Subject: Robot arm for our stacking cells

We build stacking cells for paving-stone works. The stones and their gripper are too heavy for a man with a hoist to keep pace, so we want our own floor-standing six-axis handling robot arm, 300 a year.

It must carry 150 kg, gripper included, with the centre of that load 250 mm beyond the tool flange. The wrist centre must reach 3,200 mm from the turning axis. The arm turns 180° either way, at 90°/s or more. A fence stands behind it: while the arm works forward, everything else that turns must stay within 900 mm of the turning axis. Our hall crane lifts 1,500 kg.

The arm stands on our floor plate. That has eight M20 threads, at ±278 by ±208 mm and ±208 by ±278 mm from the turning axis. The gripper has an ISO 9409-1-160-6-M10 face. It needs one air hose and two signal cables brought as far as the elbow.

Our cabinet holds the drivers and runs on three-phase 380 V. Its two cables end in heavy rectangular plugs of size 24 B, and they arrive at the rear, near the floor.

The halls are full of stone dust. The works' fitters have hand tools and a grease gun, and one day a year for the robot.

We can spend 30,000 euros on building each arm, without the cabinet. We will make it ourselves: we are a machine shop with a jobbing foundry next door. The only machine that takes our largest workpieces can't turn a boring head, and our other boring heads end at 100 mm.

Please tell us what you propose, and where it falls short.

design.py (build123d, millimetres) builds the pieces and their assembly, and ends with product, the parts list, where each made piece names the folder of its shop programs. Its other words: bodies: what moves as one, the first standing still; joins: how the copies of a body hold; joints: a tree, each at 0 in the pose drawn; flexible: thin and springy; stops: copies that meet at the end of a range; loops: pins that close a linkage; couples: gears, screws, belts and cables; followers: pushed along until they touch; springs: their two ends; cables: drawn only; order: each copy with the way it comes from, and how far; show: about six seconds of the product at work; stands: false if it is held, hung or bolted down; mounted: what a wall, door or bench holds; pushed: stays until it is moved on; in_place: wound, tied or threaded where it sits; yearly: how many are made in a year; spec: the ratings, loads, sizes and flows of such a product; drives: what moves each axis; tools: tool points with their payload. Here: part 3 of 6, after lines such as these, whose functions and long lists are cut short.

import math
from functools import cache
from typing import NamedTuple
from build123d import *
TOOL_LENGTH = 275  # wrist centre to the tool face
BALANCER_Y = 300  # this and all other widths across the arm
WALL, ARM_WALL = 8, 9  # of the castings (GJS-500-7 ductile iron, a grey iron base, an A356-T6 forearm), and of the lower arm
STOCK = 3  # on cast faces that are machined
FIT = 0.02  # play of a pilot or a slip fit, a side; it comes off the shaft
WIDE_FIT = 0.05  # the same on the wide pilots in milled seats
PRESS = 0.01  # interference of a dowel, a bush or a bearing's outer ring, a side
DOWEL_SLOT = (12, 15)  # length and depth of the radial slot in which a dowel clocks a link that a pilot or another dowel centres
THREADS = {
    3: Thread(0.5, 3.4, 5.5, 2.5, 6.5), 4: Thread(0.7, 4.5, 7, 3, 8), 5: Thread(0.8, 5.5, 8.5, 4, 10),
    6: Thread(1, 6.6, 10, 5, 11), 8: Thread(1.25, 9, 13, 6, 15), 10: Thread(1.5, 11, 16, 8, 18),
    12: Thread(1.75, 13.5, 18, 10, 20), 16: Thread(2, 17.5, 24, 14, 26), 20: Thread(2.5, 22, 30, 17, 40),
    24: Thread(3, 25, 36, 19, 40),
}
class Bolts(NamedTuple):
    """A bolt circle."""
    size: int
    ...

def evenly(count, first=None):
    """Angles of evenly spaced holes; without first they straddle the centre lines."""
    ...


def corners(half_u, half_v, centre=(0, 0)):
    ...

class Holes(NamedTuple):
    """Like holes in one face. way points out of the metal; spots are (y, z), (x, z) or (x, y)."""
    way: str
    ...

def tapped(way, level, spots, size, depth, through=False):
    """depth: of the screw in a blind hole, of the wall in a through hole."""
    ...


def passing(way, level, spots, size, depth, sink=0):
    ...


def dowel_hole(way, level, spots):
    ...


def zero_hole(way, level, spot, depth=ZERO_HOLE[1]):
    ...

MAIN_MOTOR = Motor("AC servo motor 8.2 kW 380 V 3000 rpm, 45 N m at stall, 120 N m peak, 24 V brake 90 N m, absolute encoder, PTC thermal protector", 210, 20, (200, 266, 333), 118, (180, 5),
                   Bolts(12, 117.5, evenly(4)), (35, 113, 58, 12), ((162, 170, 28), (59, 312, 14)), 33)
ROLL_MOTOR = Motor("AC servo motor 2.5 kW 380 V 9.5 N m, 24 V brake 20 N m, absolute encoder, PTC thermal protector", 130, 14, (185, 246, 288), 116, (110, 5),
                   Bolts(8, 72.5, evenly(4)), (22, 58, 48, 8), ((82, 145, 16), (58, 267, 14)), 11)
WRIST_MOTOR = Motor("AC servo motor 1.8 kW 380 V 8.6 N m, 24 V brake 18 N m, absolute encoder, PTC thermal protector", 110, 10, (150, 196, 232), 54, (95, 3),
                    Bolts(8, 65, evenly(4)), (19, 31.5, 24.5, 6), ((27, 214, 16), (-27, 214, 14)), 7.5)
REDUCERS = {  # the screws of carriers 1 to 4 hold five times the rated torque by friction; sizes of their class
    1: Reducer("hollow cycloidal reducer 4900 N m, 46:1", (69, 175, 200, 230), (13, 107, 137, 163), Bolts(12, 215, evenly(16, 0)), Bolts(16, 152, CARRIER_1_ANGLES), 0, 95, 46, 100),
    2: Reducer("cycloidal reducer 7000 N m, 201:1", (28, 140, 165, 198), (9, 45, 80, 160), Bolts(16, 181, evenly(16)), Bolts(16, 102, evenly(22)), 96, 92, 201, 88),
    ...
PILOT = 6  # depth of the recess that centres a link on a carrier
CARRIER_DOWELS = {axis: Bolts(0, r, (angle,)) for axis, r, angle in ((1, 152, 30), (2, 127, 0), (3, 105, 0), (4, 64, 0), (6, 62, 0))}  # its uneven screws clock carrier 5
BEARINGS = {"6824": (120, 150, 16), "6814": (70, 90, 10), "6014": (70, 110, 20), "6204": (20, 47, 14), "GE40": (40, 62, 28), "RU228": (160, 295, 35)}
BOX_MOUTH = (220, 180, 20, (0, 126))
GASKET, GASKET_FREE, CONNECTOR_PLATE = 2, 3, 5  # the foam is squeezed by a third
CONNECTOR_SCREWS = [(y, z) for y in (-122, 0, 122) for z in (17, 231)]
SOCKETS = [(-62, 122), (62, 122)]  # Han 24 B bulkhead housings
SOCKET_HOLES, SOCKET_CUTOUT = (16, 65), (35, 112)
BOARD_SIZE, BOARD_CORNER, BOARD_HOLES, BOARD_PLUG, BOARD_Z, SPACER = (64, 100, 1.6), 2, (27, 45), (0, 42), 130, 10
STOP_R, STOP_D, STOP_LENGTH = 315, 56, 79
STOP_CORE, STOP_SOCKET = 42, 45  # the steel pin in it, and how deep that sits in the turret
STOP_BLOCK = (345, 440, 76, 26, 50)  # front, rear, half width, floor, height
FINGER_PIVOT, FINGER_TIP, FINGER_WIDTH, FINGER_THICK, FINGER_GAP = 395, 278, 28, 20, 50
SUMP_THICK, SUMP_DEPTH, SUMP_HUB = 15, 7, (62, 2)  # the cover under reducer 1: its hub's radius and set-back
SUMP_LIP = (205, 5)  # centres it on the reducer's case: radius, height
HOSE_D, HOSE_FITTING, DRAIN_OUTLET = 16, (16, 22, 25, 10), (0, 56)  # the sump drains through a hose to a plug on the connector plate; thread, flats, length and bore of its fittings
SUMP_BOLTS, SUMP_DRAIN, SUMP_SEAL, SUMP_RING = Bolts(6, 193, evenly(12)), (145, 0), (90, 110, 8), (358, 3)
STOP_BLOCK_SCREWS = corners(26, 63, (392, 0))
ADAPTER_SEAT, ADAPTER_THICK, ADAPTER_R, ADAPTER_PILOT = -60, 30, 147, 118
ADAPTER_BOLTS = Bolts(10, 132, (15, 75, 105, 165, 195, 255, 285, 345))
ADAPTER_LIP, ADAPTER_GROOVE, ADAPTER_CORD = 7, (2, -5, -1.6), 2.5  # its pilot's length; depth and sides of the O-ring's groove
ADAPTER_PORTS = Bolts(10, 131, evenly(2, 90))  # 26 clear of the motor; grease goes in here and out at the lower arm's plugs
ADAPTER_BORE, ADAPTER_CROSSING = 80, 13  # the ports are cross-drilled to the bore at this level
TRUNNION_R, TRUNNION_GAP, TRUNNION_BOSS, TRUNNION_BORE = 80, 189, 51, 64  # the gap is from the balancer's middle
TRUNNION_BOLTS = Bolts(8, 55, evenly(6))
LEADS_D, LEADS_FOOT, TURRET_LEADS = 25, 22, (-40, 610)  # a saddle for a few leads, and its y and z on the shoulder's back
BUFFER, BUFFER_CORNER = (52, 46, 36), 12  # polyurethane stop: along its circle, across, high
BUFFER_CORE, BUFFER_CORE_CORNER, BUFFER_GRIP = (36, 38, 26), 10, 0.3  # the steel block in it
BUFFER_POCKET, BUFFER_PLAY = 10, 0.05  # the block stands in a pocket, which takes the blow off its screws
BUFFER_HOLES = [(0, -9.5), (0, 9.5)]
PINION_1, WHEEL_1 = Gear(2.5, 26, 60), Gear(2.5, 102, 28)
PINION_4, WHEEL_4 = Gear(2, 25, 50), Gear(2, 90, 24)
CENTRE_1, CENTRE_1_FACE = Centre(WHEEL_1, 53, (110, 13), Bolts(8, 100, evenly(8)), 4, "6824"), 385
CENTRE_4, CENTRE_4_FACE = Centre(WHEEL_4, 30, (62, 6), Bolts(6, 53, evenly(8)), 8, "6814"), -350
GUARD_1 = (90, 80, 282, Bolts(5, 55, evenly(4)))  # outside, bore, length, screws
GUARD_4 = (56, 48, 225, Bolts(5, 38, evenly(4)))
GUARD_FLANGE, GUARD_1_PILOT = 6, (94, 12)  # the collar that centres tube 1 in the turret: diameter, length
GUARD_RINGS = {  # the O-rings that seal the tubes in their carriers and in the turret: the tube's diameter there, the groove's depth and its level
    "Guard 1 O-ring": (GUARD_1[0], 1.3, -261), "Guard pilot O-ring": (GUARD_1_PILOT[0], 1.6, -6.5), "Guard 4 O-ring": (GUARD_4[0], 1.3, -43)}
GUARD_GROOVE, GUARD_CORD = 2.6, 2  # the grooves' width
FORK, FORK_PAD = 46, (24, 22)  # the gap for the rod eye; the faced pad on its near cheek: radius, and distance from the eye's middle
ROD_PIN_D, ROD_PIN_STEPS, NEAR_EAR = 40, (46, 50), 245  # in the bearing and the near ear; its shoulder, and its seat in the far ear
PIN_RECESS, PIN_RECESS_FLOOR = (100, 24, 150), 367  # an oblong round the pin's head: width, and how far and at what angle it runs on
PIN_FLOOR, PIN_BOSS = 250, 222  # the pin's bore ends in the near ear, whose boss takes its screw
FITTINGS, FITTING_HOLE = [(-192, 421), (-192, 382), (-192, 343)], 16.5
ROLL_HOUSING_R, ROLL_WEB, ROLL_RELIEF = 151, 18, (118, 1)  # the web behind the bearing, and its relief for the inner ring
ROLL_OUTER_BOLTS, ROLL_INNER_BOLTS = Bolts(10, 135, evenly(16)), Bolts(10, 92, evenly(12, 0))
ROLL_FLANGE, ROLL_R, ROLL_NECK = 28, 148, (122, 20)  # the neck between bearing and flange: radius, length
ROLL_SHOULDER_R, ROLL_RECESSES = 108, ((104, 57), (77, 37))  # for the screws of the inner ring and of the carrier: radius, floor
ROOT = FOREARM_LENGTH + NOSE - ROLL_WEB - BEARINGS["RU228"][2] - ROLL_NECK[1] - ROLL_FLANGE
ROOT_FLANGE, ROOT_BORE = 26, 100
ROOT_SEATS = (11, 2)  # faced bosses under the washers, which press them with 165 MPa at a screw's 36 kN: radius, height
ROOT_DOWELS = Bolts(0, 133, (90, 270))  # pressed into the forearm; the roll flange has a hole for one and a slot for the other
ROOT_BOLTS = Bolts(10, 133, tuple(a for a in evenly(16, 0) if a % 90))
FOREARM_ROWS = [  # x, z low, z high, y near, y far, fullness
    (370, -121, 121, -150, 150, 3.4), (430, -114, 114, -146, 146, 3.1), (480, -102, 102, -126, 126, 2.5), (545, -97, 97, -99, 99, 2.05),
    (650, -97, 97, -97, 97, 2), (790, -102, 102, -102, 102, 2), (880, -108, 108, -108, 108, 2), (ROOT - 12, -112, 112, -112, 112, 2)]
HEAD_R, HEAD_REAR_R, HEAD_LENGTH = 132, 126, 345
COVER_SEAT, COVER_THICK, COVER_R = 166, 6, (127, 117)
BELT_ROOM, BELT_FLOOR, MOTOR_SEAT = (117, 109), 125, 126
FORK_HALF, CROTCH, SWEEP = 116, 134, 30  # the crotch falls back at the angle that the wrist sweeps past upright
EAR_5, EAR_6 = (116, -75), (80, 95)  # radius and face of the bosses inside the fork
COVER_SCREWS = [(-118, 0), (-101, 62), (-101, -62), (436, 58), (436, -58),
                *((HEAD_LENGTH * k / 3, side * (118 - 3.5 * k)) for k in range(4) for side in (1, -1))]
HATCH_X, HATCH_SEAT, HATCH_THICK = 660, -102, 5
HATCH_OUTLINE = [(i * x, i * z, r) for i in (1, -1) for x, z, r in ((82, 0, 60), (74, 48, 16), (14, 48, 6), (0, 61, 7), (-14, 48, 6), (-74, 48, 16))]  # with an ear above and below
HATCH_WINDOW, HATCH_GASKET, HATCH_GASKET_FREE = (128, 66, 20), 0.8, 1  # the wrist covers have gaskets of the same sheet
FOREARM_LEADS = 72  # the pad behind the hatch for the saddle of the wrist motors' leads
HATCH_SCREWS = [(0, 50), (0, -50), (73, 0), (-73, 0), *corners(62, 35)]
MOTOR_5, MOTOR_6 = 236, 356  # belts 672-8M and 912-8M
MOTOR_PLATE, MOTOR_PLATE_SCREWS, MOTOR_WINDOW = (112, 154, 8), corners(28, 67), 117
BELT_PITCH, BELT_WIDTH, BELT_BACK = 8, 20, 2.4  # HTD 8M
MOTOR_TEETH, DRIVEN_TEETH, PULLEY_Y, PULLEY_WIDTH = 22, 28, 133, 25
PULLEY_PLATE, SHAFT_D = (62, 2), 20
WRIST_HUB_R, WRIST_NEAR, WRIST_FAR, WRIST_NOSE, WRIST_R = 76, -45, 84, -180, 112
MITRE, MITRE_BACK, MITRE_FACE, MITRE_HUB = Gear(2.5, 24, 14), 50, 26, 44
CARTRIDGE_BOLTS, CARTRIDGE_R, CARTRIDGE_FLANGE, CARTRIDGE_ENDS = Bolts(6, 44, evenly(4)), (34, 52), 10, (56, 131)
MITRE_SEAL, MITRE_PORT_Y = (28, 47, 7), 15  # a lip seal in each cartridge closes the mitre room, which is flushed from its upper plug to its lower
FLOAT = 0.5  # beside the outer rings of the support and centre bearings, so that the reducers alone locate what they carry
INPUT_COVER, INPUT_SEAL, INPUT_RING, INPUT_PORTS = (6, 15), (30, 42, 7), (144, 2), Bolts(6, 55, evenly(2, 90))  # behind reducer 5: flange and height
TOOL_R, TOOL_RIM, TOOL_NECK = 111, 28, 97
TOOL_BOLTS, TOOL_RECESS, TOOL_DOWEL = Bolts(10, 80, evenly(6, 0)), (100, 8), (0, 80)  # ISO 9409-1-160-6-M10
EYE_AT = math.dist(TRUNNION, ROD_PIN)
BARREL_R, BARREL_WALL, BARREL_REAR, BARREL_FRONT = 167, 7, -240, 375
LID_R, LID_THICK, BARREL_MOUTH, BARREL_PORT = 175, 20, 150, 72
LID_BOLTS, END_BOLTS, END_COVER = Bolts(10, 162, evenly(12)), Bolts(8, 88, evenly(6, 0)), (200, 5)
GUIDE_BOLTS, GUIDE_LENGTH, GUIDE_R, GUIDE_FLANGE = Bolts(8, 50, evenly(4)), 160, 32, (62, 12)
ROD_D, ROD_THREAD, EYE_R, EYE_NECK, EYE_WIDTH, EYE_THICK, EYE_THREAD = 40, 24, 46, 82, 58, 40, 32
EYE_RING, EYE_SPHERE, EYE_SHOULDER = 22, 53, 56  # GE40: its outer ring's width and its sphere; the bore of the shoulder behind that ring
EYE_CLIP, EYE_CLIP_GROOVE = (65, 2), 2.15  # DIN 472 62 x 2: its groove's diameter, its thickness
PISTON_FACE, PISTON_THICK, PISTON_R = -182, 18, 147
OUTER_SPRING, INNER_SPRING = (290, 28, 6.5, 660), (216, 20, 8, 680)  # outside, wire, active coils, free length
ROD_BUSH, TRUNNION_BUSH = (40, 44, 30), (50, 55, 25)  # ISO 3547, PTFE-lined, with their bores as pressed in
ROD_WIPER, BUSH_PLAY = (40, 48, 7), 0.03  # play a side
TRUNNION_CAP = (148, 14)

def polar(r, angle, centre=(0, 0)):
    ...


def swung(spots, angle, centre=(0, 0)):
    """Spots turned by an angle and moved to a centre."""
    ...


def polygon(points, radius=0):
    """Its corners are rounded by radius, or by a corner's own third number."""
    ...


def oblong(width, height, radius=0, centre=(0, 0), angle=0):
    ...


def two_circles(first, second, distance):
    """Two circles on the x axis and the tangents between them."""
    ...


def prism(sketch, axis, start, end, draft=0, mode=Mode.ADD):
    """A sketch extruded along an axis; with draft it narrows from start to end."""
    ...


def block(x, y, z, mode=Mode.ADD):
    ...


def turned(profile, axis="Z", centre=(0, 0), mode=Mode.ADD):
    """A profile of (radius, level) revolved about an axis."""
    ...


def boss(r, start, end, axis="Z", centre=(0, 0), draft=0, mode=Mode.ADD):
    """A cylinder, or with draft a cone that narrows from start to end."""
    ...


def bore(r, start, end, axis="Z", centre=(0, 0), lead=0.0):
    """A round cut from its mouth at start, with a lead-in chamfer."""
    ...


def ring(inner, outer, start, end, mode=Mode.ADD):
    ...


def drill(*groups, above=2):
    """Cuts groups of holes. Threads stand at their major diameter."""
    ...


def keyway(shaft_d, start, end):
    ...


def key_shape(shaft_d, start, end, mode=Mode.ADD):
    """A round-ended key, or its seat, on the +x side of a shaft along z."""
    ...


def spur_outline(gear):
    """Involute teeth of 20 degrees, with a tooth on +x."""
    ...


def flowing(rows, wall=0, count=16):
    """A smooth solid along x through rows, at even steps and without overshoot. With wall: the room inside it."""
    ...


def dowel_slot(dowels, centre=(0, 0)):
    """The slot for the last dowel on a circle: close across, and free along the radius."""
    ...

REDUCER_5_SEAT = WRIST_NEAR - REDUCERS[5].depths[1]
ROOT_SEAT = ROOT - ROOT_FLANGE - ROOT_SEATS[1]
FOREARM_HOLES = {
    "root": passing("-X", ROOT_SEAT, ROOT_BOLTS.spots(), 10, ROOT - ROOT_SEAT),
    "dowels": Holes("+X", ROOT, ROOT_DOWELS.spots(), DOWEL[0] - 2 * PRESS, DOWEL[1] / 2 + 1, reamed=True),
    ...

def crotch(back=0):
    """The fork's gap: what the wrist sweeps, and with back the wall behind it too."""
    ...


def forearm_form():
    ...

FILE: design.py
@cache
def forearm_room():
    with BuildPart() as room:
        add(flowing(FOREARM_ROWS, WALL, count=20))
        block((300, 600), (-200, -FORK_HALF), (-150, 150), Mode.SUBTRACT)
        block((300, 600), (FORK_HALF, 200), (-150, 150), Mode.SUBTRACT)
        block((ROOT - ROOT_FLANGE - 6, ROOT + 50), (-150, 150), (-150, 150), Mode.SUBTRACT)
        prism(two_circles(HEAD_R - WALL - 3, HEAD_REAR_R - WALL - 2, HEAD_LENGTH), "Y", -FORK_HALF, FORK_HALF)
        prism(crotch(WALL + 1), "Y", -200, 200, mode=Mode.SUBTRACT)
        boss(ROOT_BORE, ROOT - 60, ROOT + STOCK, "X")
        prism(oblong(*HATCH_WINDOW, (HATCH_X, 0)), "Y", HATCH_SEAT - STOCK, -60)
        prism(oblong(24, 2 * LEADS_FOOT + 20, 8, (HATCH_X, 0)), "Y", FOREARM_LEADS, 100, mode=Mode.SUBTRACT)
        for side, motor in ((-1, MOTOR_5), (1, MOTOR_6)):
            prism(oblong(MOTOR_WINDOW, MOTOR_WINDOW, 8, (motor, 0)), "Y", side * 100, side * (MOTOR_SEAT + STOCK))
        boss(REDUCERS[5].radii[2] - STOCK, REDUCER_5_SEAT - STOCK, EAR_5[1], "Y")
        boss(CARTRIDGE_R[1] - 2, EAR_6[1], MOTOR_SEAT + STOCK, "Y")
    return room.part


def make_forearm():
    with BuildPart() as forearm:
        add(forearm_form())
        add(forearm_room(), mode=Mode.SUBTRACT)
        bore(ROLL_R + 2, ROOT + 10, ROOT, "X")
        for spot in ROOT_BOLTS.spots():
            bore(ROOT_SEATS[0] + 1, ROOT_SEAT - 10, ROOT_SEAT, "X", spot)
        block((-200, 500), (COVER_SEAT, 200), (-150, 150), Mode.SUBTRACT)
        block((-200, 500), (-200, -COVER_SEAT), (-150, 150), Mode.SUBTRACT)
        block((HATCH_X - 90, HATCH_X + 90), (-120, HATCH_SEAT), (-65, 65), Mode.SUBTRACT)
        for side, motor in ((-1, MOTOR_5), (1, MOTOR_6)):
            prism(oblong(88, 160, 8, (motor, 0)), "Y", side * MOTOR_SEAT, side * (MOTOR_SEAT + 10), mode=Mode.SUBTRACT)
        bore(REDUCERS[5].radii[3] + 2, REDUCER_5_SEAT - 10, REDUCER_5_SEAT, "Y")
        bore(REDUCERS[5].radii[2], REDUCER_5_SEAT, EAR_5[1] + 1, "Y", lead=1)
        bore(75, MOTOR_SEAT + 10, MOTOR_SEAT, "Y")
        bore(BEARINGS["6014"][1] / 2, MOTOR_SEAT, MOTOR_SEAT - BEARINGS["6014"][2] - 2 * FLOAT, "Y", lead=1)
        bore(CARTRIDGE_R[1] + 0.5, MOTOR_SEAT, EAR_6[1] - 1, "Y")
        drill(*FOREARM_HOLES.values())
    return forearm.part


WRIST_HOLES = {
    "reducer 5": tapped("-Y", WRIST_NEAR, REDUCERS[5].out_bolts.spots(), 10, 15),
    "reducer 6": tapped("-X", WRIST_NOSE, REDUCERS[6].case_bolts.spots(), 8, 14),
    "side cartridge": tapped("+Y", WRIST_FAR, CARTRIDGE_BOLTS.spots(), 6, 10),
    "front cartridge": tapped("-X", -WRIST_FAR, CARTRIDGE_BOLTS.spots(), 6, 10),
    **{f"reducer grease {way}": tapped(way, side * WRIST_R, [(-151, 0)], 8, 23, through=True) for way, side in (("+Y", 1), ("-Z", -1))},
    "zero 5": zero_hole("+Z", WRIST_HUB_R, (0, -30)),
    "zero 6": zero_hole("+Z", WRIST_R, (WRIST_NOSE + 10, 0)),
    **{f"mitre grease {way}": tapped(way, side * (WRIST_HUB_R - 3), [(0, MITRE_PORT_Y)], 8, 19, through=True) for way, side in (("+Z", 1), ("-Z", -1))},
}


@cache
def wrist_form():
    with BuildPart() as form:
        turned([(0, WRIST_NOSE - STOCK), (WRIST_R, WRIST_NOSE - STOCK), (WRIST_R, -128), (WRIST_R - 12, -100), (66, -30), (0, -30)], "X")
        boss(WRIST_HUB_R - 4, WRIST_NEAR - PILOT, -130, "Y", draft=-3, mode=Mode.SUBTRACT)
        boss(REDUCERS[5].radii[2] + 3, WRIST_NEAR - REDUCERS[5].depths[0] + 2, -130, "Y", draft=-3, mode=Mode.SUBTRACT)
        boss(EAR_5[0] + 4, EAR_5[1] + 4, -130, "Y", draft=-3, mode=Mode.SUBTRACT)
        boss(EAR_6[0] + 4, WRIST_FAR - 2, 130, "Y", draft=-3, mode=Mode.SUBTRACT)
        turned([(0, WRIST_NEAR - PILOT), (WRIST_HUB_R - 1.5, WRIST_NEAR - PILOT), (WRIST_HUB_R, 0), (WRIST_HUB_R - 16, WRIST_FAR + STOCK), (0, WRIST_FAR + STOCK)], "Y")
    return form.part


@cache
def wrist_room():
    case_r = REDUCERS[6].radii[2]
    with BuildPart() as room:
        turned([(0, WRIST_NOSE - STOCK), (case_r - STOCK, WRIST_NOSE - STOCK), (case_r - STOCK, -146), (59, -124), (54, -WRIST_FAR - STOCK), (CARTRIDGE_R[0] - STOCK, -WRIST_FAR - STOCK),
                (CARTRIDGE_R[0] - STOCK, -54), (36, -50), (36, 0), (0, 0)], "X")
        turned([(0, -37), (36, -37, 8), (37, -18), (55, -14), (55, 40), (CARTRIDGE_R[0] - STOCK, 56), (CARTRIDGE_R[0] - STOCK, WRIST_FAR + STOCK), (0, WRIST_FAR + STOCK)], "Y")
    return room.part


def make_wrist_body():
    with BuildPart() as body:
        add(wrist_form())
        add(wrist_room(), mode=Mode.SUBTRACT)
        bore(WRIST_R + 2, WRIST_NOSE - 10, WRIST_NOSE, "X")
        bore(REDUCERS[6].radii[2], WRIST_NOSE, WRIST_NOSE + 22, "X", lead=1)
        bore(54, -WRIST_FAR - 10, -WRIST_FAR, "X")
        bore(CARTRIDGE_R[0], -WRIST_FAR, -50, "X", lead=1)
        bore(62, WRIST_FAR + 10, WRIST_FAR, "Y")
        bore(CARTRIDGE_R[0], WRIST_FAR, 50, "Y", lead=1)
        bore(REDUCERS[5].radii[1], WRIST_NEAR - PILOT, WRIST_NEAR, "Y", lead=1)
        drill(*WRIST_HOLES.values())
    return body.part


BARREL_HOLES = {
    "lid": tapped("+Z", BARREL_FRONT, LID_BOLTS.spots(), 10, 15),
    "cover": tapped("-Z", BARREL_REAR, END_BOLTS.spots(), 8, 12, through=True),
}
BARREL_BOSS = TRUNNION_GAP - 3.5


@cache
def barrel_form():
    with BuildPart() as form:
        turned([(0, BARREL_REAR), (BARREL_R, BARREL_REAR), (BARREL_R, BARREL_FRONT - 36), (LID_R, BARREL_FRONT - 24), (LID_R, BARREL_FRONT + STOCK), (0, BARREL_FRONT + STOCK)])
        fillet(form.edges().sort_by(Axis.Z)[0], 10)
        for side in (-1, 1):
            boss(52, side * 140, side * (BARREL_BOSS + STOCK), "Y", draft=3)
            prism(oblong(20, 46, 5, (BARREL_R - 4, 110)), "Y", 0, side * 22, 3)  # pad on top
    return form.part


@cache
def barrel_room():
    inner = BARREL_R - BARREL_WALL
    with BuildPart() as room:
        turned([(0, BARREL_REAR), (BARREL_PORT, BARREL_REAR), (BARREL_PORT, BARREL_REAR + 12), (inner, BARREL_REAR + 12, 6), (inner, BARREL_FRONT - 40),
                (BARREL_MOUTH, BARREL_FRONT - 28), (BARREL_MOUTH, BARREL_FRONT + STOCK), (0, BARREL_FRONT + STOCK)])
        for side in (-1, 1):  # floors under the trunnion bushes
            boss(44, side * BARREL_R, side * (BARREL_MOUTH + 2), "Y", draft=20, mode=Mode.SUBTRACT)
    return room.part


def make_barrel():
    with BuildPart() as barrel:
        add(barrel_form())
        add(barrel_room(), mode=Mode.SUBTRACT)
        bore(LID_R + 2, BARREL_FRONT + 10, BARREL_FRONT)
        for side in (-1, 1):
            bore(54, side * (BARREL_BOSS + 10), side * BARREL_BOSS, "Y")
            bore(TRUNNION_BUSH[1] / 2, side * BARREL_BOSS, side * (BARREL_BOSS - TRUNNION_BUSH[2]), "Y", lead=1)
        drill(*BARREL_HOLES.values())
    return barrel.part


# ================================================================ Turned pieces
# Each has a profile of (radius, z), in which a third number breaks the corner.
ADAPTER_PROFILE = [(ADAPTER_BORE, -ADAPTER_LIP), (ADAPTER_PILOT - WIDE_FIT, -ADAPTER_LIP, 1), (ADAPTER_PILOT - WIDE_FIT, 0), (ADAPTER_R, 0, 0.5), (ADAPTER_R, ADAPTER_THICK, 1.5),
                   (MAIN_MOTOR.spigot[0] / 2, ADAPTER_THICK, 1), (MAIN_MOTOR.spigot[0] / 2, ADAPTER_THICK - 7), (ADAPTER_BORE, ADAPTER_THICK - 7)]
ADAPTER_HOLES = [passing("+Z", ADAPTER_THICK, ADAPTER_BOLTS.spots(), 10, ADAPTER_THICK, sink=11), tapped("+Z", ADAPTER_THICK, MAIN_MOTOR.bolts.spots(), 12, 15)]
PORT_HOLES = tapped("+Z", ADAPTER_THICK, ADAPTER_PORTS.spots(), ADAPTER_PORTS.size, 10)._replace(depth=ADAPTER_THICK - ADAPTER_CROSSING + 2)
CROSS_HOLES = [tapped(way, side * ADAPTER_R, [(0, ADAPTER_CROSSING)], 8, 8)._replace(depth=ADAPTER_R - ADAPTER_BORE + 1) for way, side in (("+Y", 1), ("-Y", -1))]


def make_motor_adapter():
    with BuildPart() as adapter:
        turned(ADAPTER_PROFILE)
        ring(ADAPTER_PILOT - ADAPTER_GROOVE[0], ADAPTER_PILOT, *ADAPTER_GROOVE[1:], Mode.SUBTRACT)
        drill(*ADAPTER_HOLES, PORT_HOLES, *CROSS_HOLES)
    return adapter.part


ROLL_BEARING = ROLL_WEB - REDUCERS[4].depths[1]  # levels from the output face of reducer 4

ROLL_SHOULDER = ROLL_BEARING + BEARINGS["RU228"][2]
ROLL_BACK = ROLL_SHOULDER + ROLL_NECK[1]
ROLL_TOP = ROLL_BACK + ROLL_FLANGE
ROLL_HUB_R, (RING_RECESS, HUB_RECESS) = BEARINGS["RU228"][0] / 2 - FIT, ROLL_RECESSES
ROLL_PROFILE = [(GUARD_4[0] / 2 + 0.3, 0), (ROLL_HUB_R, 0, 1), (ROLL_HUB_R, ROLL_SHOULDER), (ROLL_SHOULDER_R, ROLL_SHOULDER), (ROLL_SHOULDER_R, ROLL_SHOULDER + 2), (ROLL_NECK[0], ROLL_SHOULDER + 2, 1),
                (ROLL_NECK[0], ROLL_BACK), (ROLL_R, ROLL_BACK, 1), (ROLL_R, ROLL_TOP, 1), (RING_RECESS[0], ROLL_TOP, 1), RING_RECESS, (HUB_RECESS[0], RING_RECESS[1], 1), HUB_RECESS,
                (GUARD_4[0] / 2 + 0.3, HUB_RECESS[1], 1)]
ROLL_HOLES = {
    "carrier": passing("+Z", HUB_RECESS[1], REDUCERS[4].out_bolts.spots(), REDUCERS[4].out_bolts.size, HUB_RECESS[1]),
    "bearing": passing("+Z", RING_RECESS[1], ROLL_INNER_BOLTS.spots(), ROLL_INNER_BOLTS.size, RING_RECESS[1] - ROLL_SHOULDER),
    "forearm": tapped("+Z", ROLL_TOP, ROOT_BOLTS.spots(), ROOT_BOLTS.size, ROLL_FLANGE, through=True),
    "guard": tapped("+Z", HUB_RECESS[1], GUARD_4[3].spots(), 5, 10),
    "forearm dowel": dowel_hole("+Z", ROLL_TOP, ROOT_DOWELS.spots()[:1]),
    "carrier dowel": dowel_hole("-Z", 0, CARRIER_DOWELS[4].spots()),
    "zero": zero_hole("+X", ROLL_R, (0, ROLL_BACK + ROLL_FLANGE / 2)),
}


def make_roll_flange():
    """Its shoulder hands the forearm's weight to the bearing's inner ring, and its hub takes only the torque from the reducer."""
    with BuildPart() as flange:
        turned(ROLL_PROFILE)
        prism(dowel_slot(ROOT_DOWELS), "Z", ROLL_TOP, ROLL_TOP - DOWEL_SLOT[1], mode=Mode.SUBTRACT)
        drill(*ROLL_HOLES.values())
    return flange.part


TOOL_THICK = TOOL_LENGTH + WRIST_NOSE - REDUCERS[6].depths[2]
TOOL_PROFILE = [(0, 0), (REDUCERS[6].radii[1], 0), (REDUCERS[6].radii[1], -PILOT, 1), (TOOL_NECK, -PILOT, 0.5), (TOOL_NECK, TOOL_THICK - TOOL_RIM), (TOOL_R, TOOL_THICK - TOOL_RIM, 3),
                (TOOL_R, TOOL_THICK, 2), (TOOL_RECESS[0] / 2, TOOL_THICK, 1), (TOOL_RECESS[0] / 2, TOOL_THICK - TOOL_RECESS[1]), (0, TOOL_THICK - TOOL_RECESS[1])]
TOOL_HOLES = [passing("+Z", TOOL_THICK, REDUCERS[6].out_bolts.spots(), 10, TOOL_THICK, sink=11), tapped("+Z", TOOL_THICK, TOOL_BOLTS.spots(), 10, 15),
              Holes("+Z", TOOL_THICK, [TOOL_DOWEL], 10, 14, reamed=True)]
JACKING_HOLES = tapped("+Z", TOOL_THICK - TOOL_RECESS[1], Bolts(8, 38, evenly(3, 90)).spots(), 8, TOOL_THICK - TOOL_RECESS[1], through=True)  # push it off its pilot
TOOL_ZERO = zero_hole("-Y", -TOOL_R, (0, TOOL_THICK - TOOL_RIM / 2))


def make_tool_flange():
    """Its face is ISO 9409-1-160-6-M10."""
    with BuildPart() as flange:
        turned(TOOL_PROFILE)
        prism(dowel_slot(CARRIER_DOWELS[6]), "Z", 0, DOWEL_SLOT[1], mode=Mode.SUBTRACT)
        drill(*TOOL_HOLES, JACKING_HOLES, TOOL_ZERO)
    return flange.part


def tip_radius(gear):
    return gear.module * (gear.teeth / 2 + 1)


def pinion_profile(gear, motor):
    inner = motor.shaft[0] / 2
    return [(inner, 0, 0.5), (tip_radius(gear), 0), (tip_radius(gear), gear.width), (inner, gear.width, 0.5)]


def pinion(gear, motor):
    with BuildPart() as part:
        prism(spur_outline(gear), "Z", 0, gear.width)
        bore(motor.shaft[0] / 2, 0, gear.width, lead=0.5)
        bore(motor.shaft[0] / 2, gear.width, 1, lead=0.5)
        keyway(motor.shaft[0], 0, gear.width)
    return part.part


def make_pinion_1():
    return pinion(PINION_1, MAIN_MOTOR)


def make_pinion_4():
    return pinion(PINION_4, ROLL_MOTOR)


def centre_profile(centre, outer):
    inside, _, width = BEARINGS[centre.bearing]
    shoulder = centre.gear.width + centre.hub
    return [(centre.bore, centre.recess[1]), (centre.recess[0], centre.recess[1]), (centre.recess[0], 0, 1), (outer, 0), (outer, centre.gear.width), (inside / 2 + 2.5, centre.gear.width),
            (inside / 2 + 2.5, shoulder), (inside / 2 + 0.005, shoulder), (inside / 2 + 0.005, shoulder + width - 0.5, 0.5), (centre.bore, shoulder + width - 0.5)]


def centre_holes(centre):
    return passing("+Z", centre.gear.width, centre.bolts.spots(), centre.bolts.size, centre.gear.width - centre.recess[1])


def centre_gear(centre):
    with BuildPart() as part:
        turned(centre_profile(centre, tip_radius(centre.gear) + 1))
        prism(spur_outline(centre.gear), "Z", -1, 80, mode=Mode.INTERSECT)
        drill(centre_holes(centre))
    return part.part


def make_centre_gear_1():
    return centre_gear(CENTRE_1)


def make_centre_gear_4():
    return centre_gear(CENTRE_4)


def pulley_radius(teeth):
    return teeth * BELT_PITCH / (2 * math.pi) - 0.686  # HTD 8M: the pitch line lies 0.686 outside the teeth


# ISO 13050 H8M grooves by number of teeth: depth of the root's centre under the rim, root radius, flank angle, tip radius
GROOVES, PULLEY_FLANGE = {MOTOR_TEETH: (0.62, 2.675, 11.3, 0.874), DRIVEN_TEETH: (0.975, 2.629, 7, 1.024)}, 2
MOTOR_PULLEY = [(WRIST_MOTOR.shaft[0] / 2, 0, 0.5), (PULLEY_PLATE[0] / 2, 0), (PULLEY_PLATE[0] / 2, PULLEY_FLANGE), (pulley_radius(MOTOR_TEETH), PULLEY_FLANGE),
                (pulley_radius(MOTOR_TEETH), PULLEY_WIDTH), (WRIST_MOTOR.shaft[0] / 2, PULLEY_WIDTH, 0.5)]
DRIVEN_PULLEY = [(SHAFT_D / 2, -1, 0.5), (14, -1), (14, 0), (pulley_radius(DRIVEN_TEETH), 0), (pulley_radius(DRIVEN_TEETH), PULLEY_WIDTH), (SHAFT_D / 2, PULLEY_WIDTH, 0.5)]


def groove_points(teeth, off=0):
    """A groove on +x from rim to rim: tip arc, flank, root arc, flank, tip arc. With off, a line at that distance from its wall."""
    rim, (drop, root, angle, tip) = pulley_radius(teeth), GROOVES[teeth]
    centre, along, normal = Vector(rim - drop, 0), Vector(polar(1, angle)), Vector(polar(1, angle + 90))
    side = centre.dot(normal) + root + tip
    corner = normal * side + along * math.sqrt((rim - tip) ** 2 - side ** 2)
    tip_arc = [corner + way.normalized() * (tip + off) for way in (corner, corner.normalized() - normal, -normal)]
    half = [(p.X, p.Y) for p in (*tip_arc, centre + normal * (root - off))]
    return [*half, (centre.X - root + off, 0), *((x, -y) for x, y in half[::-1])]


def pulley_outline(teeth):
    edges = []
    for angle in evenly(teeth):
        p, following = (swung(groove_points(teeth)[::-1], angle + turn) for turn in (0, 360 / teeth))
        land = (p[8], polar(pulley_radius(teeth), angle + 180 / teeth), following[0])
        edges += [*(Edge.make_three_point_arc(*arc) for arc in (p[:3], p[3:6], p[6:], land)), Edge.make_line(*p[2:4]), Edge.make_line(*p[5:7])]
    return Face(Wire(edges))


def pulley(profile, teeth, floor, shaft_d):
    with BuildPart() as part:
        turned(profile)
        ring(pulley_radius(teeth) - 5, PULLEY_PLATE[0], floor, PULLEY_WIDTH, Mode.SUBTRACT)
        with BuildPart():
            prism(pulley_outline(teeth), "Z", floor, PULLEY_WIDTH)
            bore(pulley_radius(teeth) - 6, floor, PULLEY_WIDTH)
        keyway(shaft_d, -1, PULLEY_WIDTH)
    return part.part


def make_motor_pulley():
    return pulley(MOTOR_PULLEY, MOTOR_TEETH, PULLEY_FLANGE, WRIST_MOTOR.shaft[0])


def make_driven_pulley():
    return pulley(DRIVEN_PULLEY, DRIVEN_TEETH, 0, SHAFT_D)


SHAFT_END = PULLEY_Y + PULLEY_WIDTH - 0.5
SHAFT_BEARINGS = (CARTRIDGE_ENDS[0] + MITRE_SEAL[2] + 2, PULLEY_Y - 1 - BEARINGS["6204"][2])
SUPPORT_BEARING = MOTOR_SEAT - FLOAT - BEARINGS["6014"][2]
SHAFT_SEAT_R, JOURNAL_R = BEARINGS["6204"][1] / 2 - PRESS, BEARINGS["6014"][0] / 2 + 0.005
CARTRIDGE_PROFILE = [
    (SHAFT_SEAT_R, CARTRIDGE_ENDS[0], 0.5), (CARTRIDGE_R[0] - FIT, CARTRIDGE_ENDS[0], 1), (CARTRIDGE_R[0] - FIT, WRIST_FAR), (CARTRIDGE_R[1], WRIST_FAR, 0.5),
    (CARTRIDGE_R[1], WRIST_FAR + CARTRIDGE_FLANGE, 0.5), (38, WRIST_FAR + CARTRIDGE_FLANGE), (38, SUPPORT_BEARING), (JOURNAL_R, SUPPORT_BEARING),
    (JOURNAL_R, CARTRIDGE_ENDS[1], 1), (SHAFT_SEAT_R, CARTRIDGE_ENDS[1], 0.5), (SHAFT_SEAT_R, SHAFT_BEARINGS[1]), (20, SHAFT_BEARINGS[1]),
    (20, SHAFT_BEARINGS[0] + BEARINGS["6204"][2]), (SHAFT_SEAT_R, SHAFT_BEARINGS[0] + BEARINGS["6204"][2])]
CARTRIDGE_HOLES = [passing("+Z", WRIST_FAR + CARTRIDGE_FLANGE, CARTRIDGE_BOLTS.spots(), 6, CARTRIDGE_FLANGE)]


def make_cartridge():
    """Carries a mitre shaft; the one on axis 5 is also the wrist's far journal."""
    with BuildPart() as cartridge:
        turned(CARTRIDGE_PROFILE)
        drill(*CARTRIDGE_HOLES)
    return cartridge.part


SHAFT_PROFILE = [(0, MITRE_FACE + 0.5), (SHAFT_D / 2 - 0.01, MITRE_FACE + 0.5, 0.5), (SHAFT_D / 2 - 0.01, MITRE_BACK), (MITRE_SEAL[0] / 2, MITRE_BACK, 1), (MITRE_SEAL[0] / 2, SHAFT_BEARINGS[0]),
                 (SHAFT_D / 2 + 0.005, SHAFT_BEARINGS[0]), (SHAFT_D / 2 + 0.005, PULLEY_Y - 1), (SHAFT_D / 2 - 0.01, PULLEY_Y + 1), (SHAFT_D / 2 - 0.01, SHAFT_END, 0.5), (0, SHAFT_END)]
SLEEVE_ENDS, SHAFT_RELIEF = (SHAFT_BEARINGS[0] + BEARINGS["6204"][2], SHAFT_BEARINGS[1]), 19.6  # between the bearings' seats
SHAFT_KEYS, KEY_LENGTH = (30, 137), 16
SHAFT_HOLES = [tapped("-Z", MITRE_FACE + 0.5, [(0, 0)], 6, 14), tapped("+Z", SHAFT_END, [(0, 0)], 6, 14)]


def make_mitre_shaft():
    """The lip seal runs on its collar."""
    with BuildPart() as shaft:
        turned(SHAFT_PROFILE)
        ring(SHAFT_RELIEF / 2, SHAFT_D, SLEEVE_ENDS[0] + 3, SLEEVE_ENDS[1] - 3, Mode.SUBTRACT)
        for start in SHAFT_KEYS:
            key_shape(SHAFT_D, start, start + KEY_LENGTH, Mode.SUBTRACT)
        drill(*SHAFT_HOLES)
    return shaft.part


SLEEVE_PROFILE = [(SHAFT_D / 2 + 0.1, SLEEVE_ENDS[0], 0.5), (13, SLEEVE_ENDS[0], 0.5), (13, SLEEVE_ENDS[1], 0.5), (SHAFT_D / 2 + 0.1, SLEEVE_ENDS[1], 0.5)]


def make_bearing_sleeve():
    """Between the inner rings, so that the pulley's screw does not clamp through the balls."""
    with BuildPart() as sleeve:
        turned(SLEEVE_PROFILE)
    return sleeve.part


TRUNNION_SHOULDER = -TRUNNION_BOSS - 3
TRUNNION_END = TRUNNION_SHOULDER - TRUNNION_BUSH[2]
TRUNNION_PROFILE = [(0, TRUNNION_END), (TRUNNION_BUSH[0] / 2 - BUSH_PLAY, TRUNNION_END, 1.5), (TRUNNION_BUSH[0] / 2 - BUSH_PLAY, TRUNNION_SHOULDER), (TRUNNION_BORE / 2 - FIT, TRUNNION_SHOULDER, 1),
                    (TRUNNION_BORE / 2 - FIT, 0), (TRUNNION_CAP[0] / 2, 0), (TRUNNION_CAP[0] / 2, TRUNNION_CAP[1], 2), (38, TRUNNION_CAP[1]), (37, TRUNNION_CAP[1] - 1), (0, TRUNNION_CAP[1] - 1)]
TRUNNION_HOLES = [passing("+Z", TRUNNION_CAP[1], TRUNNION_BOLTS.spots(), 8, TRUNNION_CAP[1], sink=9)]


def make_trunnion_pin():
    with BuildPart() as pin:
        turned(TRUNNION_PROFILE)
        drill(*TRUNNION_HOLES)
    return pin.part


ROD_PIN_HEAD, EYE_HALF = PIN_RECESS_FLOOR + 0.5, BEARINGS["GE40"][2] / 2  # the head stays clear of the arm, so that the shoulder takes the screw's pull
ROD_PIN_END, ROD_PIN_SHOULDER, ROD_PIN_STEP = (y - ROD_PIN_HEAD for y in (PIN_FLOOR + 1, BALANCER_Y + EYE_HALF, BALANCER_Y + FORK / 2))
ROD_PIN_SEAT = 5
ROD_PIN_PROFILE = [(THREADS[12].clearance / 2, ROD_PIN_END), (ROD_PIN_D / 2 - 0.01, ROD_PIN_END, 1.5), (ROD_PIN_D / 2 - 0.01, ROD_PIN_SHOULDER), (ROD_PIN_STEPS[0] / 2, ROD_PIN_SHOULDER),
                   (ROD_PIN_STEPS[0] / 2, ROD_PIN_STEP), (ROD_PIN_STEPS[1] / 2 - 0.01, ROD_PIN_STEP, 1), (ROD_PIN_STEPS[1] / 2 - 0.01, 0), (47, 0), (47, 10, 2), (16, 10, 1), (16, ROD_PIN_SEAT),
                   (THREADS[12].clearance / 2, ROD_PIN_SEAT)]


def make_rod_pin():
    """One screw through its middle clamps the bearing's inner ring and the spacer between its shoulder and the near ear."""
    with BuildPart() as pin:
        turned(ROD_PIN_PROFILE)
    return pin.part


EYE_SPACER = FORK_PAD[1] - EYE_HALF
EYE_SPACER_PROFILE = [(ROD_PIN_D / 2 + 0.1, 0), (ROD_PIN_STEPS[0] / 2, 0), (ROD_PIN_STEPS[0] / 2, EYE_SPACER), (ROD_PIN_D / 2 + 0.1, EYE_SPACER, 0.5)]


def make_eye_spacer():
    with BuildPart() as spacer:
        turned(EYE_SPACER_PROFILE)
    return spacer.part


LID_FACE, LID_RECESS = BARREL_FRONT + LID_THICK, 2
GUIDE_SEAT, GUIDE_REAR, WIPER = BARREL_FRONT + LID_RECESS, BARREL_FRONT - GUIDE_LENGTH, ROD_WIPER[2]
GUIDE_PROFILE = [(ROD_BUSH[1] / 2, GUIDE_REAR, 0.5), (GUIDE_R, GUIDE_REAR, 1), (GUIDE_R, GUIDE_SEAT - GUIDE_FLANGE[1]), (GUIDE_FLANGE[0], GUIDE_SEAT - GUIDE_FLANGE[1], 1), (GUIDE_FLANGE[0], GUIDE_SEAT, 0.5),
                 (GUIDE_R - FIT, GUIDE_SEAT), (GUIDE_R - FIT, LID_FACE, 1), (ROD_WIPER[1] / 2, LID_FACE, 0.5), (ROD_WIPER[1] / 2, LID_FACE - WIPER), (ROD_BUSH[1] / 2, LID_FACE - WIPER, 0.5),
                 (ROD_BUSH[1] / 2, LID_FACE - WIPER - ROD_BUSH[2]), (ROD_D / 2 + 0.5, LID_FACE - WIPER - ROD_BUSH[2]), (ROD_D / 2 + 0.5, GUIDE_REAR + ROD_BUSH[2]), (ROD_BUSH[1] / 2, GUIDE_REAR + ROD_BUSH[2])]
GUIDE_HOLES = [passing("+Z", GUIDE_SEAT, GUIDE_BOLTS.spots(), 8, GUIDE_FLANGE[1])]


def make_rod_guide():
    with BuildPart() as guide:
        turned(GUIDE_PROFILE)
        drill(*GUIDE_HOLES)
    return guide.part


PISTON_BACK, PISTON_STEP = PISTON_FACE - PISTON_THICK, 4
PISTON_PROFILE = [(12.5, PISTON_BACK, 0.5), (60, PISTON_BACK), (PISTON_R, PISTON_BACK + 6), (PISTON_R, PISTON_FACE, 1), (OUTER_SPRING[0] / 2 - OUTER_SPRING[1] - 1, PISTON_FACE),
                  (OUTER_SPRING[0] / 2 - OUTER_SPRING[1] - 1, PISTON_FACE + PISTON_STEP, 1), (INNER_SPRING[0] / 2 - INNER_SPRING[1] - 1, PISTON_FACE + PISTON_STEP),
                  (INNER_SPRING[0] / 2 - INNER_SPRING[1] - 1, PISTON_FACE + 2 * PISTON_STEP, 1), (12.5, PISTON_FACE + 2 * PISTON_STEP, 0.5)]


def make_piston():
    with BuildPart() as piston:
        turned(PISTON_PROFILE)
    return piston.part


ROD_SHOULDERS = (PISTON_FACE + 2 * PISTON_STEP, round(EYE_AT - EYE_NECK, 1))
ROD_ENDS, RELIEF = (PISTON_BACK - 30, ROD_SHOULDERS[1] + EYE_THREAD), (19.6, 6)
CHROME = 0.015
ROD_R = ROD_D / 2 - BUSH_PLAY - CHROME  # as ground, before it is plated
ROD_PROFILE = [(0, ROD_ENDS[0]), (ROD_THREAD / 2, ROD_ENDS[0], 2), (ROD_THREAD / 2, ROD_SHOULDERS[0]), (ROD_R, ROD_SHOULDERS[0], 1.5), (ROD_R, ROD_SHOULDERS[1], 1.5),
               (ROD_THREAD / 2, ROD_SHOULDERS[1]), (ROD_THREAD / 2, ROD_ENDS[1], 2), (0, ROD_ENDS[1])]


def make_pull_rod():
    with BuildPart() as rod:
        turned(ROD_PROFILE)
        ring(RELIEF[0] / 2, ROD_THREAD, ROD_SHOULDERS[0] - RELIEF[1], ROD_SHOULDERS[0], Mode.SUBTRACT)
        ring(RELIEF[0] / 2, ROD_THREAD, ROD_SHOULDERS[1], ROD_SHOULDERS[1] + RELIEF[1], Mode.SUBTRACT)
    return rod.part


INPUT_COVER_RECESS = REDUCERS[5].depths[3] - REDUCERS[5].depths[2] + 0.05
INPUT_COVER_PROFILE = [
    (REDUCERS[5].radii[2], 0, 0.5), (REDUCERS[5].radii[3], 0, 0.5), (REDUCERS[5].radii[3], INPUT_COVER[0], 0.5), (83, INPUT_COVER[0]), (83, INPUT_COVER[1], 2), (INPUT_SEAL[1] / 2, INPUT_COVER[1], 0.5),
    (INPUT_SEAL[1] / 2, INPUT_COVER[1] - INPUT_SEAL[2]), (17, INPUT_COVER[1] - INPUT_SEAL[2]), (17, 5.5), (REDUCERS[5].radii[1] + 1, 5.5), (REDUCERS[5].radii[1] + 1, INPUT_COVER_RECESS),
    (REDUCERS[5].radii[2], INPUT_COVER_RECESS)]
INPUT_COVER_HOLES = [passing("+Z", INPUT_COVER[0], REDUCERS[5].case_bolts.spots(), 8, INPUT_COVER[0]), tapped("+Z", INPUT_COVER[1], INPUT_PORTS.spots(), INPUT_PORTS.size, 10, through=True)]


def face_groove(inside, cord):
    """Radii and depth of the groove for an O-ring in a flat face."""
    return inside / 2 - 0.2 * cord, inside / 2 + 1.2 * cord, 0.8 * cord


def make_input_cover():
    """Closes the grease room of reducer 5 toward the belt, and has its fill and drain plugs."""
    inner, outer, depth = face_groove(*INPUT_RING)
    with BuildPart() as cover:
        turned(INPUT_COVER_PROFILE)
        ring(inner, outer, 0, INPUT_COVER_RECESS + depth, Mode.SUBTRACT)
        drill(*INPUT_COVER_HOLES)
    return cover.part


STOP_SCREW_SEAT = 55
STOP_CORE_PROFILE = [(THREADS[12].clearance / 2, -STOP_SOCKET), (STOP_CORE / 2 - FIT, -STOP_SOCKET, 1), (STOP_CORE / 2 - FIT, STOP_LENGTH), (STOP_D / 2 - 1, STOP_LENGTH), (STOP_D / 2 - 1, STOP_LENGTH + 8, 1),
                     (THREADS[12].sink_d / 2, STOP_LENGTH + 8), (THREADS[12].sink_d / 2, STOP_SCREW_SEAT), (THREADS[12].clearance / 2, STOP_SCREW_SEAT)]
STOP_SLEEVE_PROFILE = [(STOP_CORE / 2, 0, 0.5), (STOP_D / 2, 0, 1), (STOP_D / 2, STOP_LENGTH, 1), (STOP_CORE / 2, STOP_LENGTH, 0.5)]


def make_stop_core():
    with BuildPart() as core:
        turned(STOP_CORE_PROFILE)
    return core.part


def make_stop_sleeve():
    with BuildPart() as sleeve:
        turned(STOP_SLEEVE_PROFILE)
    return sleeve.part


def guard_profile(outside, inside, length, bolts, pilot=None):
    neck = [(outside / 2, -pilot[1]), (pilot[0] / 2 - WIDE_FIT, -pilot[1], 1), (pilot[0] / 2 - WIDE_FIT, 0)] if pilot else [(outside / 2, 0)]
    return [(inside / 2, -length, 1.5), (outside / 2, -length, 1), *neck, (bolts.r + 6, 0), (bolts.r + 6, GUARD_FLANGE, 1), (inside / 2, GUARD_FLANGE, 3)]


def guard_holes(bolts):
    return passing("+Z", GUARD_FLANGE, bolts.spots(), bolts.size, GUARD_FLANGE)


def guard_grooves(sizes):
    """The grooves in one tube: diameters of rim and root, and the two sides."""
    return [(d, d - 2 * depth, level - GUARD_GROOVE / 2, level + GUARD_GROOVE / 2) for d, depth, level in GUARD_RINGS.values() if sizes[0] <= d < 2 * sizes[3].r]


def guard_tube(sizes, pilot=None):
    """Keeps the cables off the gears of a hollow reducer, and the grease off the cables; its mouths are flared."""
    with BuildPart() as tube:
        turned(guard_profile(*sizes, pilot))
        for d, root, *sides in guard_grooves(sizes):
            ring(root / 2, d, *sides, Mode.SUBTRACT)
        drill(guard_holes(sizes[3]))
    return tube.part


def make_guard_tube_1():
    return guard_tube(GUARD_1, GUARD_1_PILOT)


def make_guard_tube_4():
    return guard_tube(GUARD_4)


# ================================================================ Milled pieces
LID_HOLES = [passing("+Z", LID_FACE, LID_BOLTS.spots(), 10, LID_THICK, sink=10), tapped("+Z", LID_FACE, GUIDE_BOLTS.spots(), 8, LID_THICK, through=True)]


def make_barrel_lid():
    with BuildPart() as lid:
        boss(LID_R, BARREL_FRONT, LID_FACE)
        bore(INNER_SPRING[0] / 2 + 1, BARREL_FRONT, GUIDE_SEAT)
        bore(GUIDE_R, GUIDE_SEAT, LID_FACE, lead=0.5)
        drill(*LID_HOLES)
    return lid.part


ROLL_HOUSING_BACK, ROLL_GREASE = -REDUCERS[4].depths[1], BEARINGS["RU228"][2] / 2
ROLL_HOUSING_HOLES = {
    "bearing": passing("+Z", ROLL_BEARING, ROLL_OUTER_BOLTS.spots(), ROLL_OUTER_BOLTS.size, ROLL_WEB),
    "reducer": tapped("+Z", ROLL_BEARING - ROLL_RELIEF[1], REDUCERS[4].case_bolts.spots(), REDUCERS[4].case_bolts.size, ROLL_WEB - ROLL_RELIEF[1], through=True),
    "grease": Holes("+Y", ROLL_HOUSING_R, [(0, ROLL_BEARING + ROLL_GREASE)], 12, 4),  # over the bearing's plug, underneath
}


def make_roll_housing():
    """Carries reducer 4 on its back and centres the roll bearing on it; both seats are cut in one set-up."""
    with BuildPart() as housing:
        turned([(0, ROLL_HOUSING_BACK), (ROLL_HOUSING_R, ROLL_HOUSING_BACK, 0.5), (ROLL_HOUSING_R, ROLL_SHOULDER, 0.5), (0, ROLL_SHOULDER)])
        bore(BEARINGS["RU228"][1] / 2 + WIDE_FIT, ROLL_SHOULDER, ROLL_BEARING, lead=1)
        bore(ROLL_RELIEF[0], ROLL_BEARING, ROLL_BEARING - ROLL_RELIEF[1])
        bore(REDUCERS[4].radii[2], ROLL_HOUSING_BACK, ROLL_BEARING, lead=1)
        drill(*ROLL_HOUSING_HOLES.values())
    return housing.part


EYE_HOLES = [tapped("+X", EYE_NECK, [(0, 0)], ROD_THREAD, EYE_THREAD), tapped("+Y", EYE_WIDTH / 2, [(EYE_NECK - 18, 0)], 8, 19, through=True)]  # the rod, and the screw that locks it


def eye_outline():
    with BuildSketch() as outline:
        Circle(EYE_R)
        Rectangle(EYE_NECK, EYE_WIDTH, align=(Align.MIN, Align.CENTER))
        fillet(outline.vertices().filter_by_position(Axis.X, 20, 50), 14)
    return outline.sketch


def make_rod_eye():
    """The bearing's outer ring is pressed to a shoulder, and a circlip keeps it there."""
    with BuildPart() as eye:
        extrude(eye_outline(), EYE_THICK / 2, both=True)
        bore(EYE_SHOULDER / 2, EYE_THICK / 2, -EYE_THICK / 2)
        bore(BEARINGS["GE40"][1] / 2 - PRESS, EYE_THICK / 2, -EYE_RING / 2, lead=1)
        bore(EYE_CLIP[0] / 2, EYE_RING / 2, EYE_RING / 2 + EYE_CLIP_GROOVE)
        drill(*EYE_HOLES)
    return eye.part


STOP_BLOCK_HOLES = [passing("+Z", STOP_BLOCK[4], swung(STOP_BLOCK_SCREWS, 0, (-FINGER_PIVOT, 0)), 12, STOP_BLOCK[4], sink=13), tapped("+Z", STOP_BLOCK[3], [(0, 0)], 12, STOP_BLOCK[3], through=True),
                    Holes("-Y", -STOP_BLOCK[2], [(0, STOP_BLOCK[4] / 2)], 12, 12)]


def make_stop_block():
    front, rear, half, floor, height = STOP_BLOCK
    with BuildPart() as part:
        block((front - FINGER_PIVOT, rear - FINGER_PIVOT), (-half, half), (0, height))
        block((-100, 100), (-FINGER_GAP, FINGER_GAP), (floor, height), Mode.SUBTRACT)
        drill(*STOP_BLOCK_HOLES)
    return part.part


BUFFER_SCREWS = [passing("+Z", BUFFER_CORE[2], BUFFER_HOLES, 10, BUFFER_CORE[2] + BUFFER_POCKET)]
BUFFER_EYES = Holes("+Z", BUFFER[2], BUFFER_HOLES, 16.5, BUFFER[2] - BUFFER_CORE[2] + 1)


def buffer_core_outline(less=0):
    return oblong(BUFFER_CORE[0] - 2 * less, BUFFER_CORE[1] - 2 * less, BUFFER_CORE_CORNER - less)


def make_buffer_core():
    with BuildPart() as core:
        prism(buffer_core_outline(), "Z", -BUFFER_POCKET, BUFFER_CORE[2])
        chamfer(core.edges().group_by(Axis.Z)[0], 0.5)
        drill(*BUFFER_SCREWS)
    return core.part


def make_buffer():
    """A polyurethane cap that is stretched over its core."""
    with BuildPart() as buffer:
        extrude(oblong(*BUFFER[:2], BUFFER_CORNER), BUFFER[2])
        extrude(buffer_core_outline(BUFFER_GRIP), BUFFER_CORE[2], mode=Mode.SUBTRACT)
        drill(BUFFER_EYES)
    return buffer.part


SUMP_R, SUMP_SEAL_FLOOR = REDUCERS[1].radii[2], -SUMP_HUB[1] - SUMP_SEAL[2]
SUMP_HOLES = [passing("-Z", -SUMP_THICK, SUMP_BOLTS.spots(), SUMP_BOLTS.size, SUMP_THICK), tapped("-Z", -SUMP_THICK, [SUMP_DRAIN], HOSE_FITTING[0], SUMP_THICK - SUMP_DEPTH, through=True)._replace(d=14.5)]  # M16 x 1.5


def make_sump_cover():
    """The bottom of the grease room of axis 1; its lip seal runs on the guard tube."""
    inner, outer, depth = face_groove(*SUMP_RING)
    with BuildPart() as cover:
        ring(SUMP_SEAL[0] / 2 + 2, SUMP_LIP[0], -SUMP_THICK, SUMP_LIP[1])
        bore(SUMP_R, SUMP_LIP[1], 0, lead=0.5)
        ring(SUMP_HUB[0], REDUCERS[1].radii[1] + 1, -SUMP_DEPTH, 0, Mode.SUBTRACT)
        bore(SUMP_HUB[0] + 1, 0, -SUMP_HUB[1])
        bore(SUMP_SEAL[1] / 2, -SUMP_HUB[1], SUMP_SEAL_FLOOR, lead=1)
        ring(inner, outer, -depth, 0, Mode.SUBTRACT)
        drill(*SUMP_HOLES)
    return cover.part


COVER_HOLES, COVER_CHAMFER = [passing("+Z", COVER_THICK, COVER_SCREWS, 5, COVER_THICK)], 2.5


def make_wrist_cover():
    with BuildPart() as cover:
        extrude(two_circles(*COVER_R, HEAD_LENGTH), COVER_THICK)
        chamfer(cover.edges().group_by(Axis.Z)[-1], COVER_CHAMFER)
        drill(*COVER_HOLES)
    return cover.part


HATCH_RIM, HATCH_CROWN = 3, (128, 66, 18)
HATCH_HOLES = [passing("+Z", HATCH_RIM, HATCH_SCREWS, 4, HATCH_RIM)]


def make_hatch():
    with BuildPart() as hatch:
        extrude(polygon(HATCH_OUTLINE), HATCH_RIM)
        extrude(oblong(*HATCH_CROWN), HATCH_THICK)
        drill(*HATCH_HOLES)
    return hatch.part


MOTOR_PLATE_HOLES = [tapped("+Z", MOTOR_PLATE[2], WRIST_MOTOR.bolts.spots(), 8, MOTOR_PLATE[2], through=True)]


def motor_plate_outline():
    """With slots that let the belt be tensioned."""
    half_x, half_z = MOTOR_PLATE[0] / 2, MOTOR_PLATE[1] / 2
    with BuildSketch() as outline:
        add(polygon([(half_x, 58), (half_x - 14, half_z), (14 - half_x, half_z), (-half_x, 58), (-half_x, -58), (14 - half_x, -half_z), (half_x - 14, -half_z), (half_x, -58)], 4))
        with Locations(*MOTOR_PLATE_SCREWS):
            SlotOverall(11, 6.6, mode=Mode.SUBTRACT)
    return outline.sketch


def make_motor_plate():
    with BuildPart() as plate:
        extrude(motor_plate_outline(), MOTOR_PLATE[2])
        bore(WRIST_MOTOR.spigot[0] / 2, 0, MOTOR_PLATE[2], lead=0.5)
        drill(*MOTOR_PLATE_HOLES)
    return plate.part

# ================================================================ Sheet pieces
def pierced(outline, *groups):
    """An outline less round holes: (spots, diameter)."""
    with BuildSketch() as flat:
        add(outline)
        for spots, d in groups:
            with Locations(*spots):
                Circle(d / 2, mode=Mode.SUBTRACT)
    return flat.sketch


def disc(d):
    return Sketch([Face(Wire.make_circle(d / 2))])


def plate(flat, thickness, *holes):
    with BuildPart() as part:
        extrude(flat, thickness, dir=(0, 0, 1))
        drill(*holes)
    return part.part


PLATE_OUTLINE = (268, 232, 12, (0, 124))
SOCKET_SCREWS = [spot for centre in SOCKETS for spot in corners(*SOCKET_HOLES, centre)]
BOARD_SCREWS = corners(*BOARD_HOLES, (0, BOARD_Z))
CONNECTOR_HOLES = [tapped("+Z", CONNECTOR_PLATE, SOCKET_SCREWS, 4, CONNECTOR_PLATE, through=True), tapped("+Z", CONNECTOR_PLATE, BOARD_SCREWS, 3, CONNECTOR_PLATE, through=True)]


def connector_flat():
    with BuildSketch() as flat:
        add(pierced(oblong(*PLATE_OUTLINE), (CONNECTOR_SCREWS, 6.6), ([DRAIN_OUTLET], FITTING_HOLE)))
        for centre in SOCKETS:
            add(oblong(*SOCKET_CUTOUT, 3, centre), mode=Mode.SUBTRACT)  # Han 24 B panel cut-out
    return flat.sketch


def make_connector_plate():
    return plate(connector_flat(), CONNECTOR_PLATE, *CONNECTOR_HOLES)


def gasket_flat():
    with BuildSketch() as flat:
        add(pierced(oblong(*PLATE_OUTLINE), (CONNECTOR_SCREWS, 6.6)))
        add(oblong(*BOX_MOUTH), mode=Mode.SUBTRACT)
    return flat.sketch


def make_connector_gasket():
    return plate(gasket_flat(), GASKET_FREE)


def make_hatch_gasket():
    with BuildSketch() as flat:
        add(pierced(polygon(HATCH_OUTLINE), (HATCH_SCREWS, THREADS[4].clearance)))
        add(oblong(*HATCH_WINDOW), mode=Mode.SUBTRACT)
    return plate(flat.sketch, HATCH_GASKET_FREE)
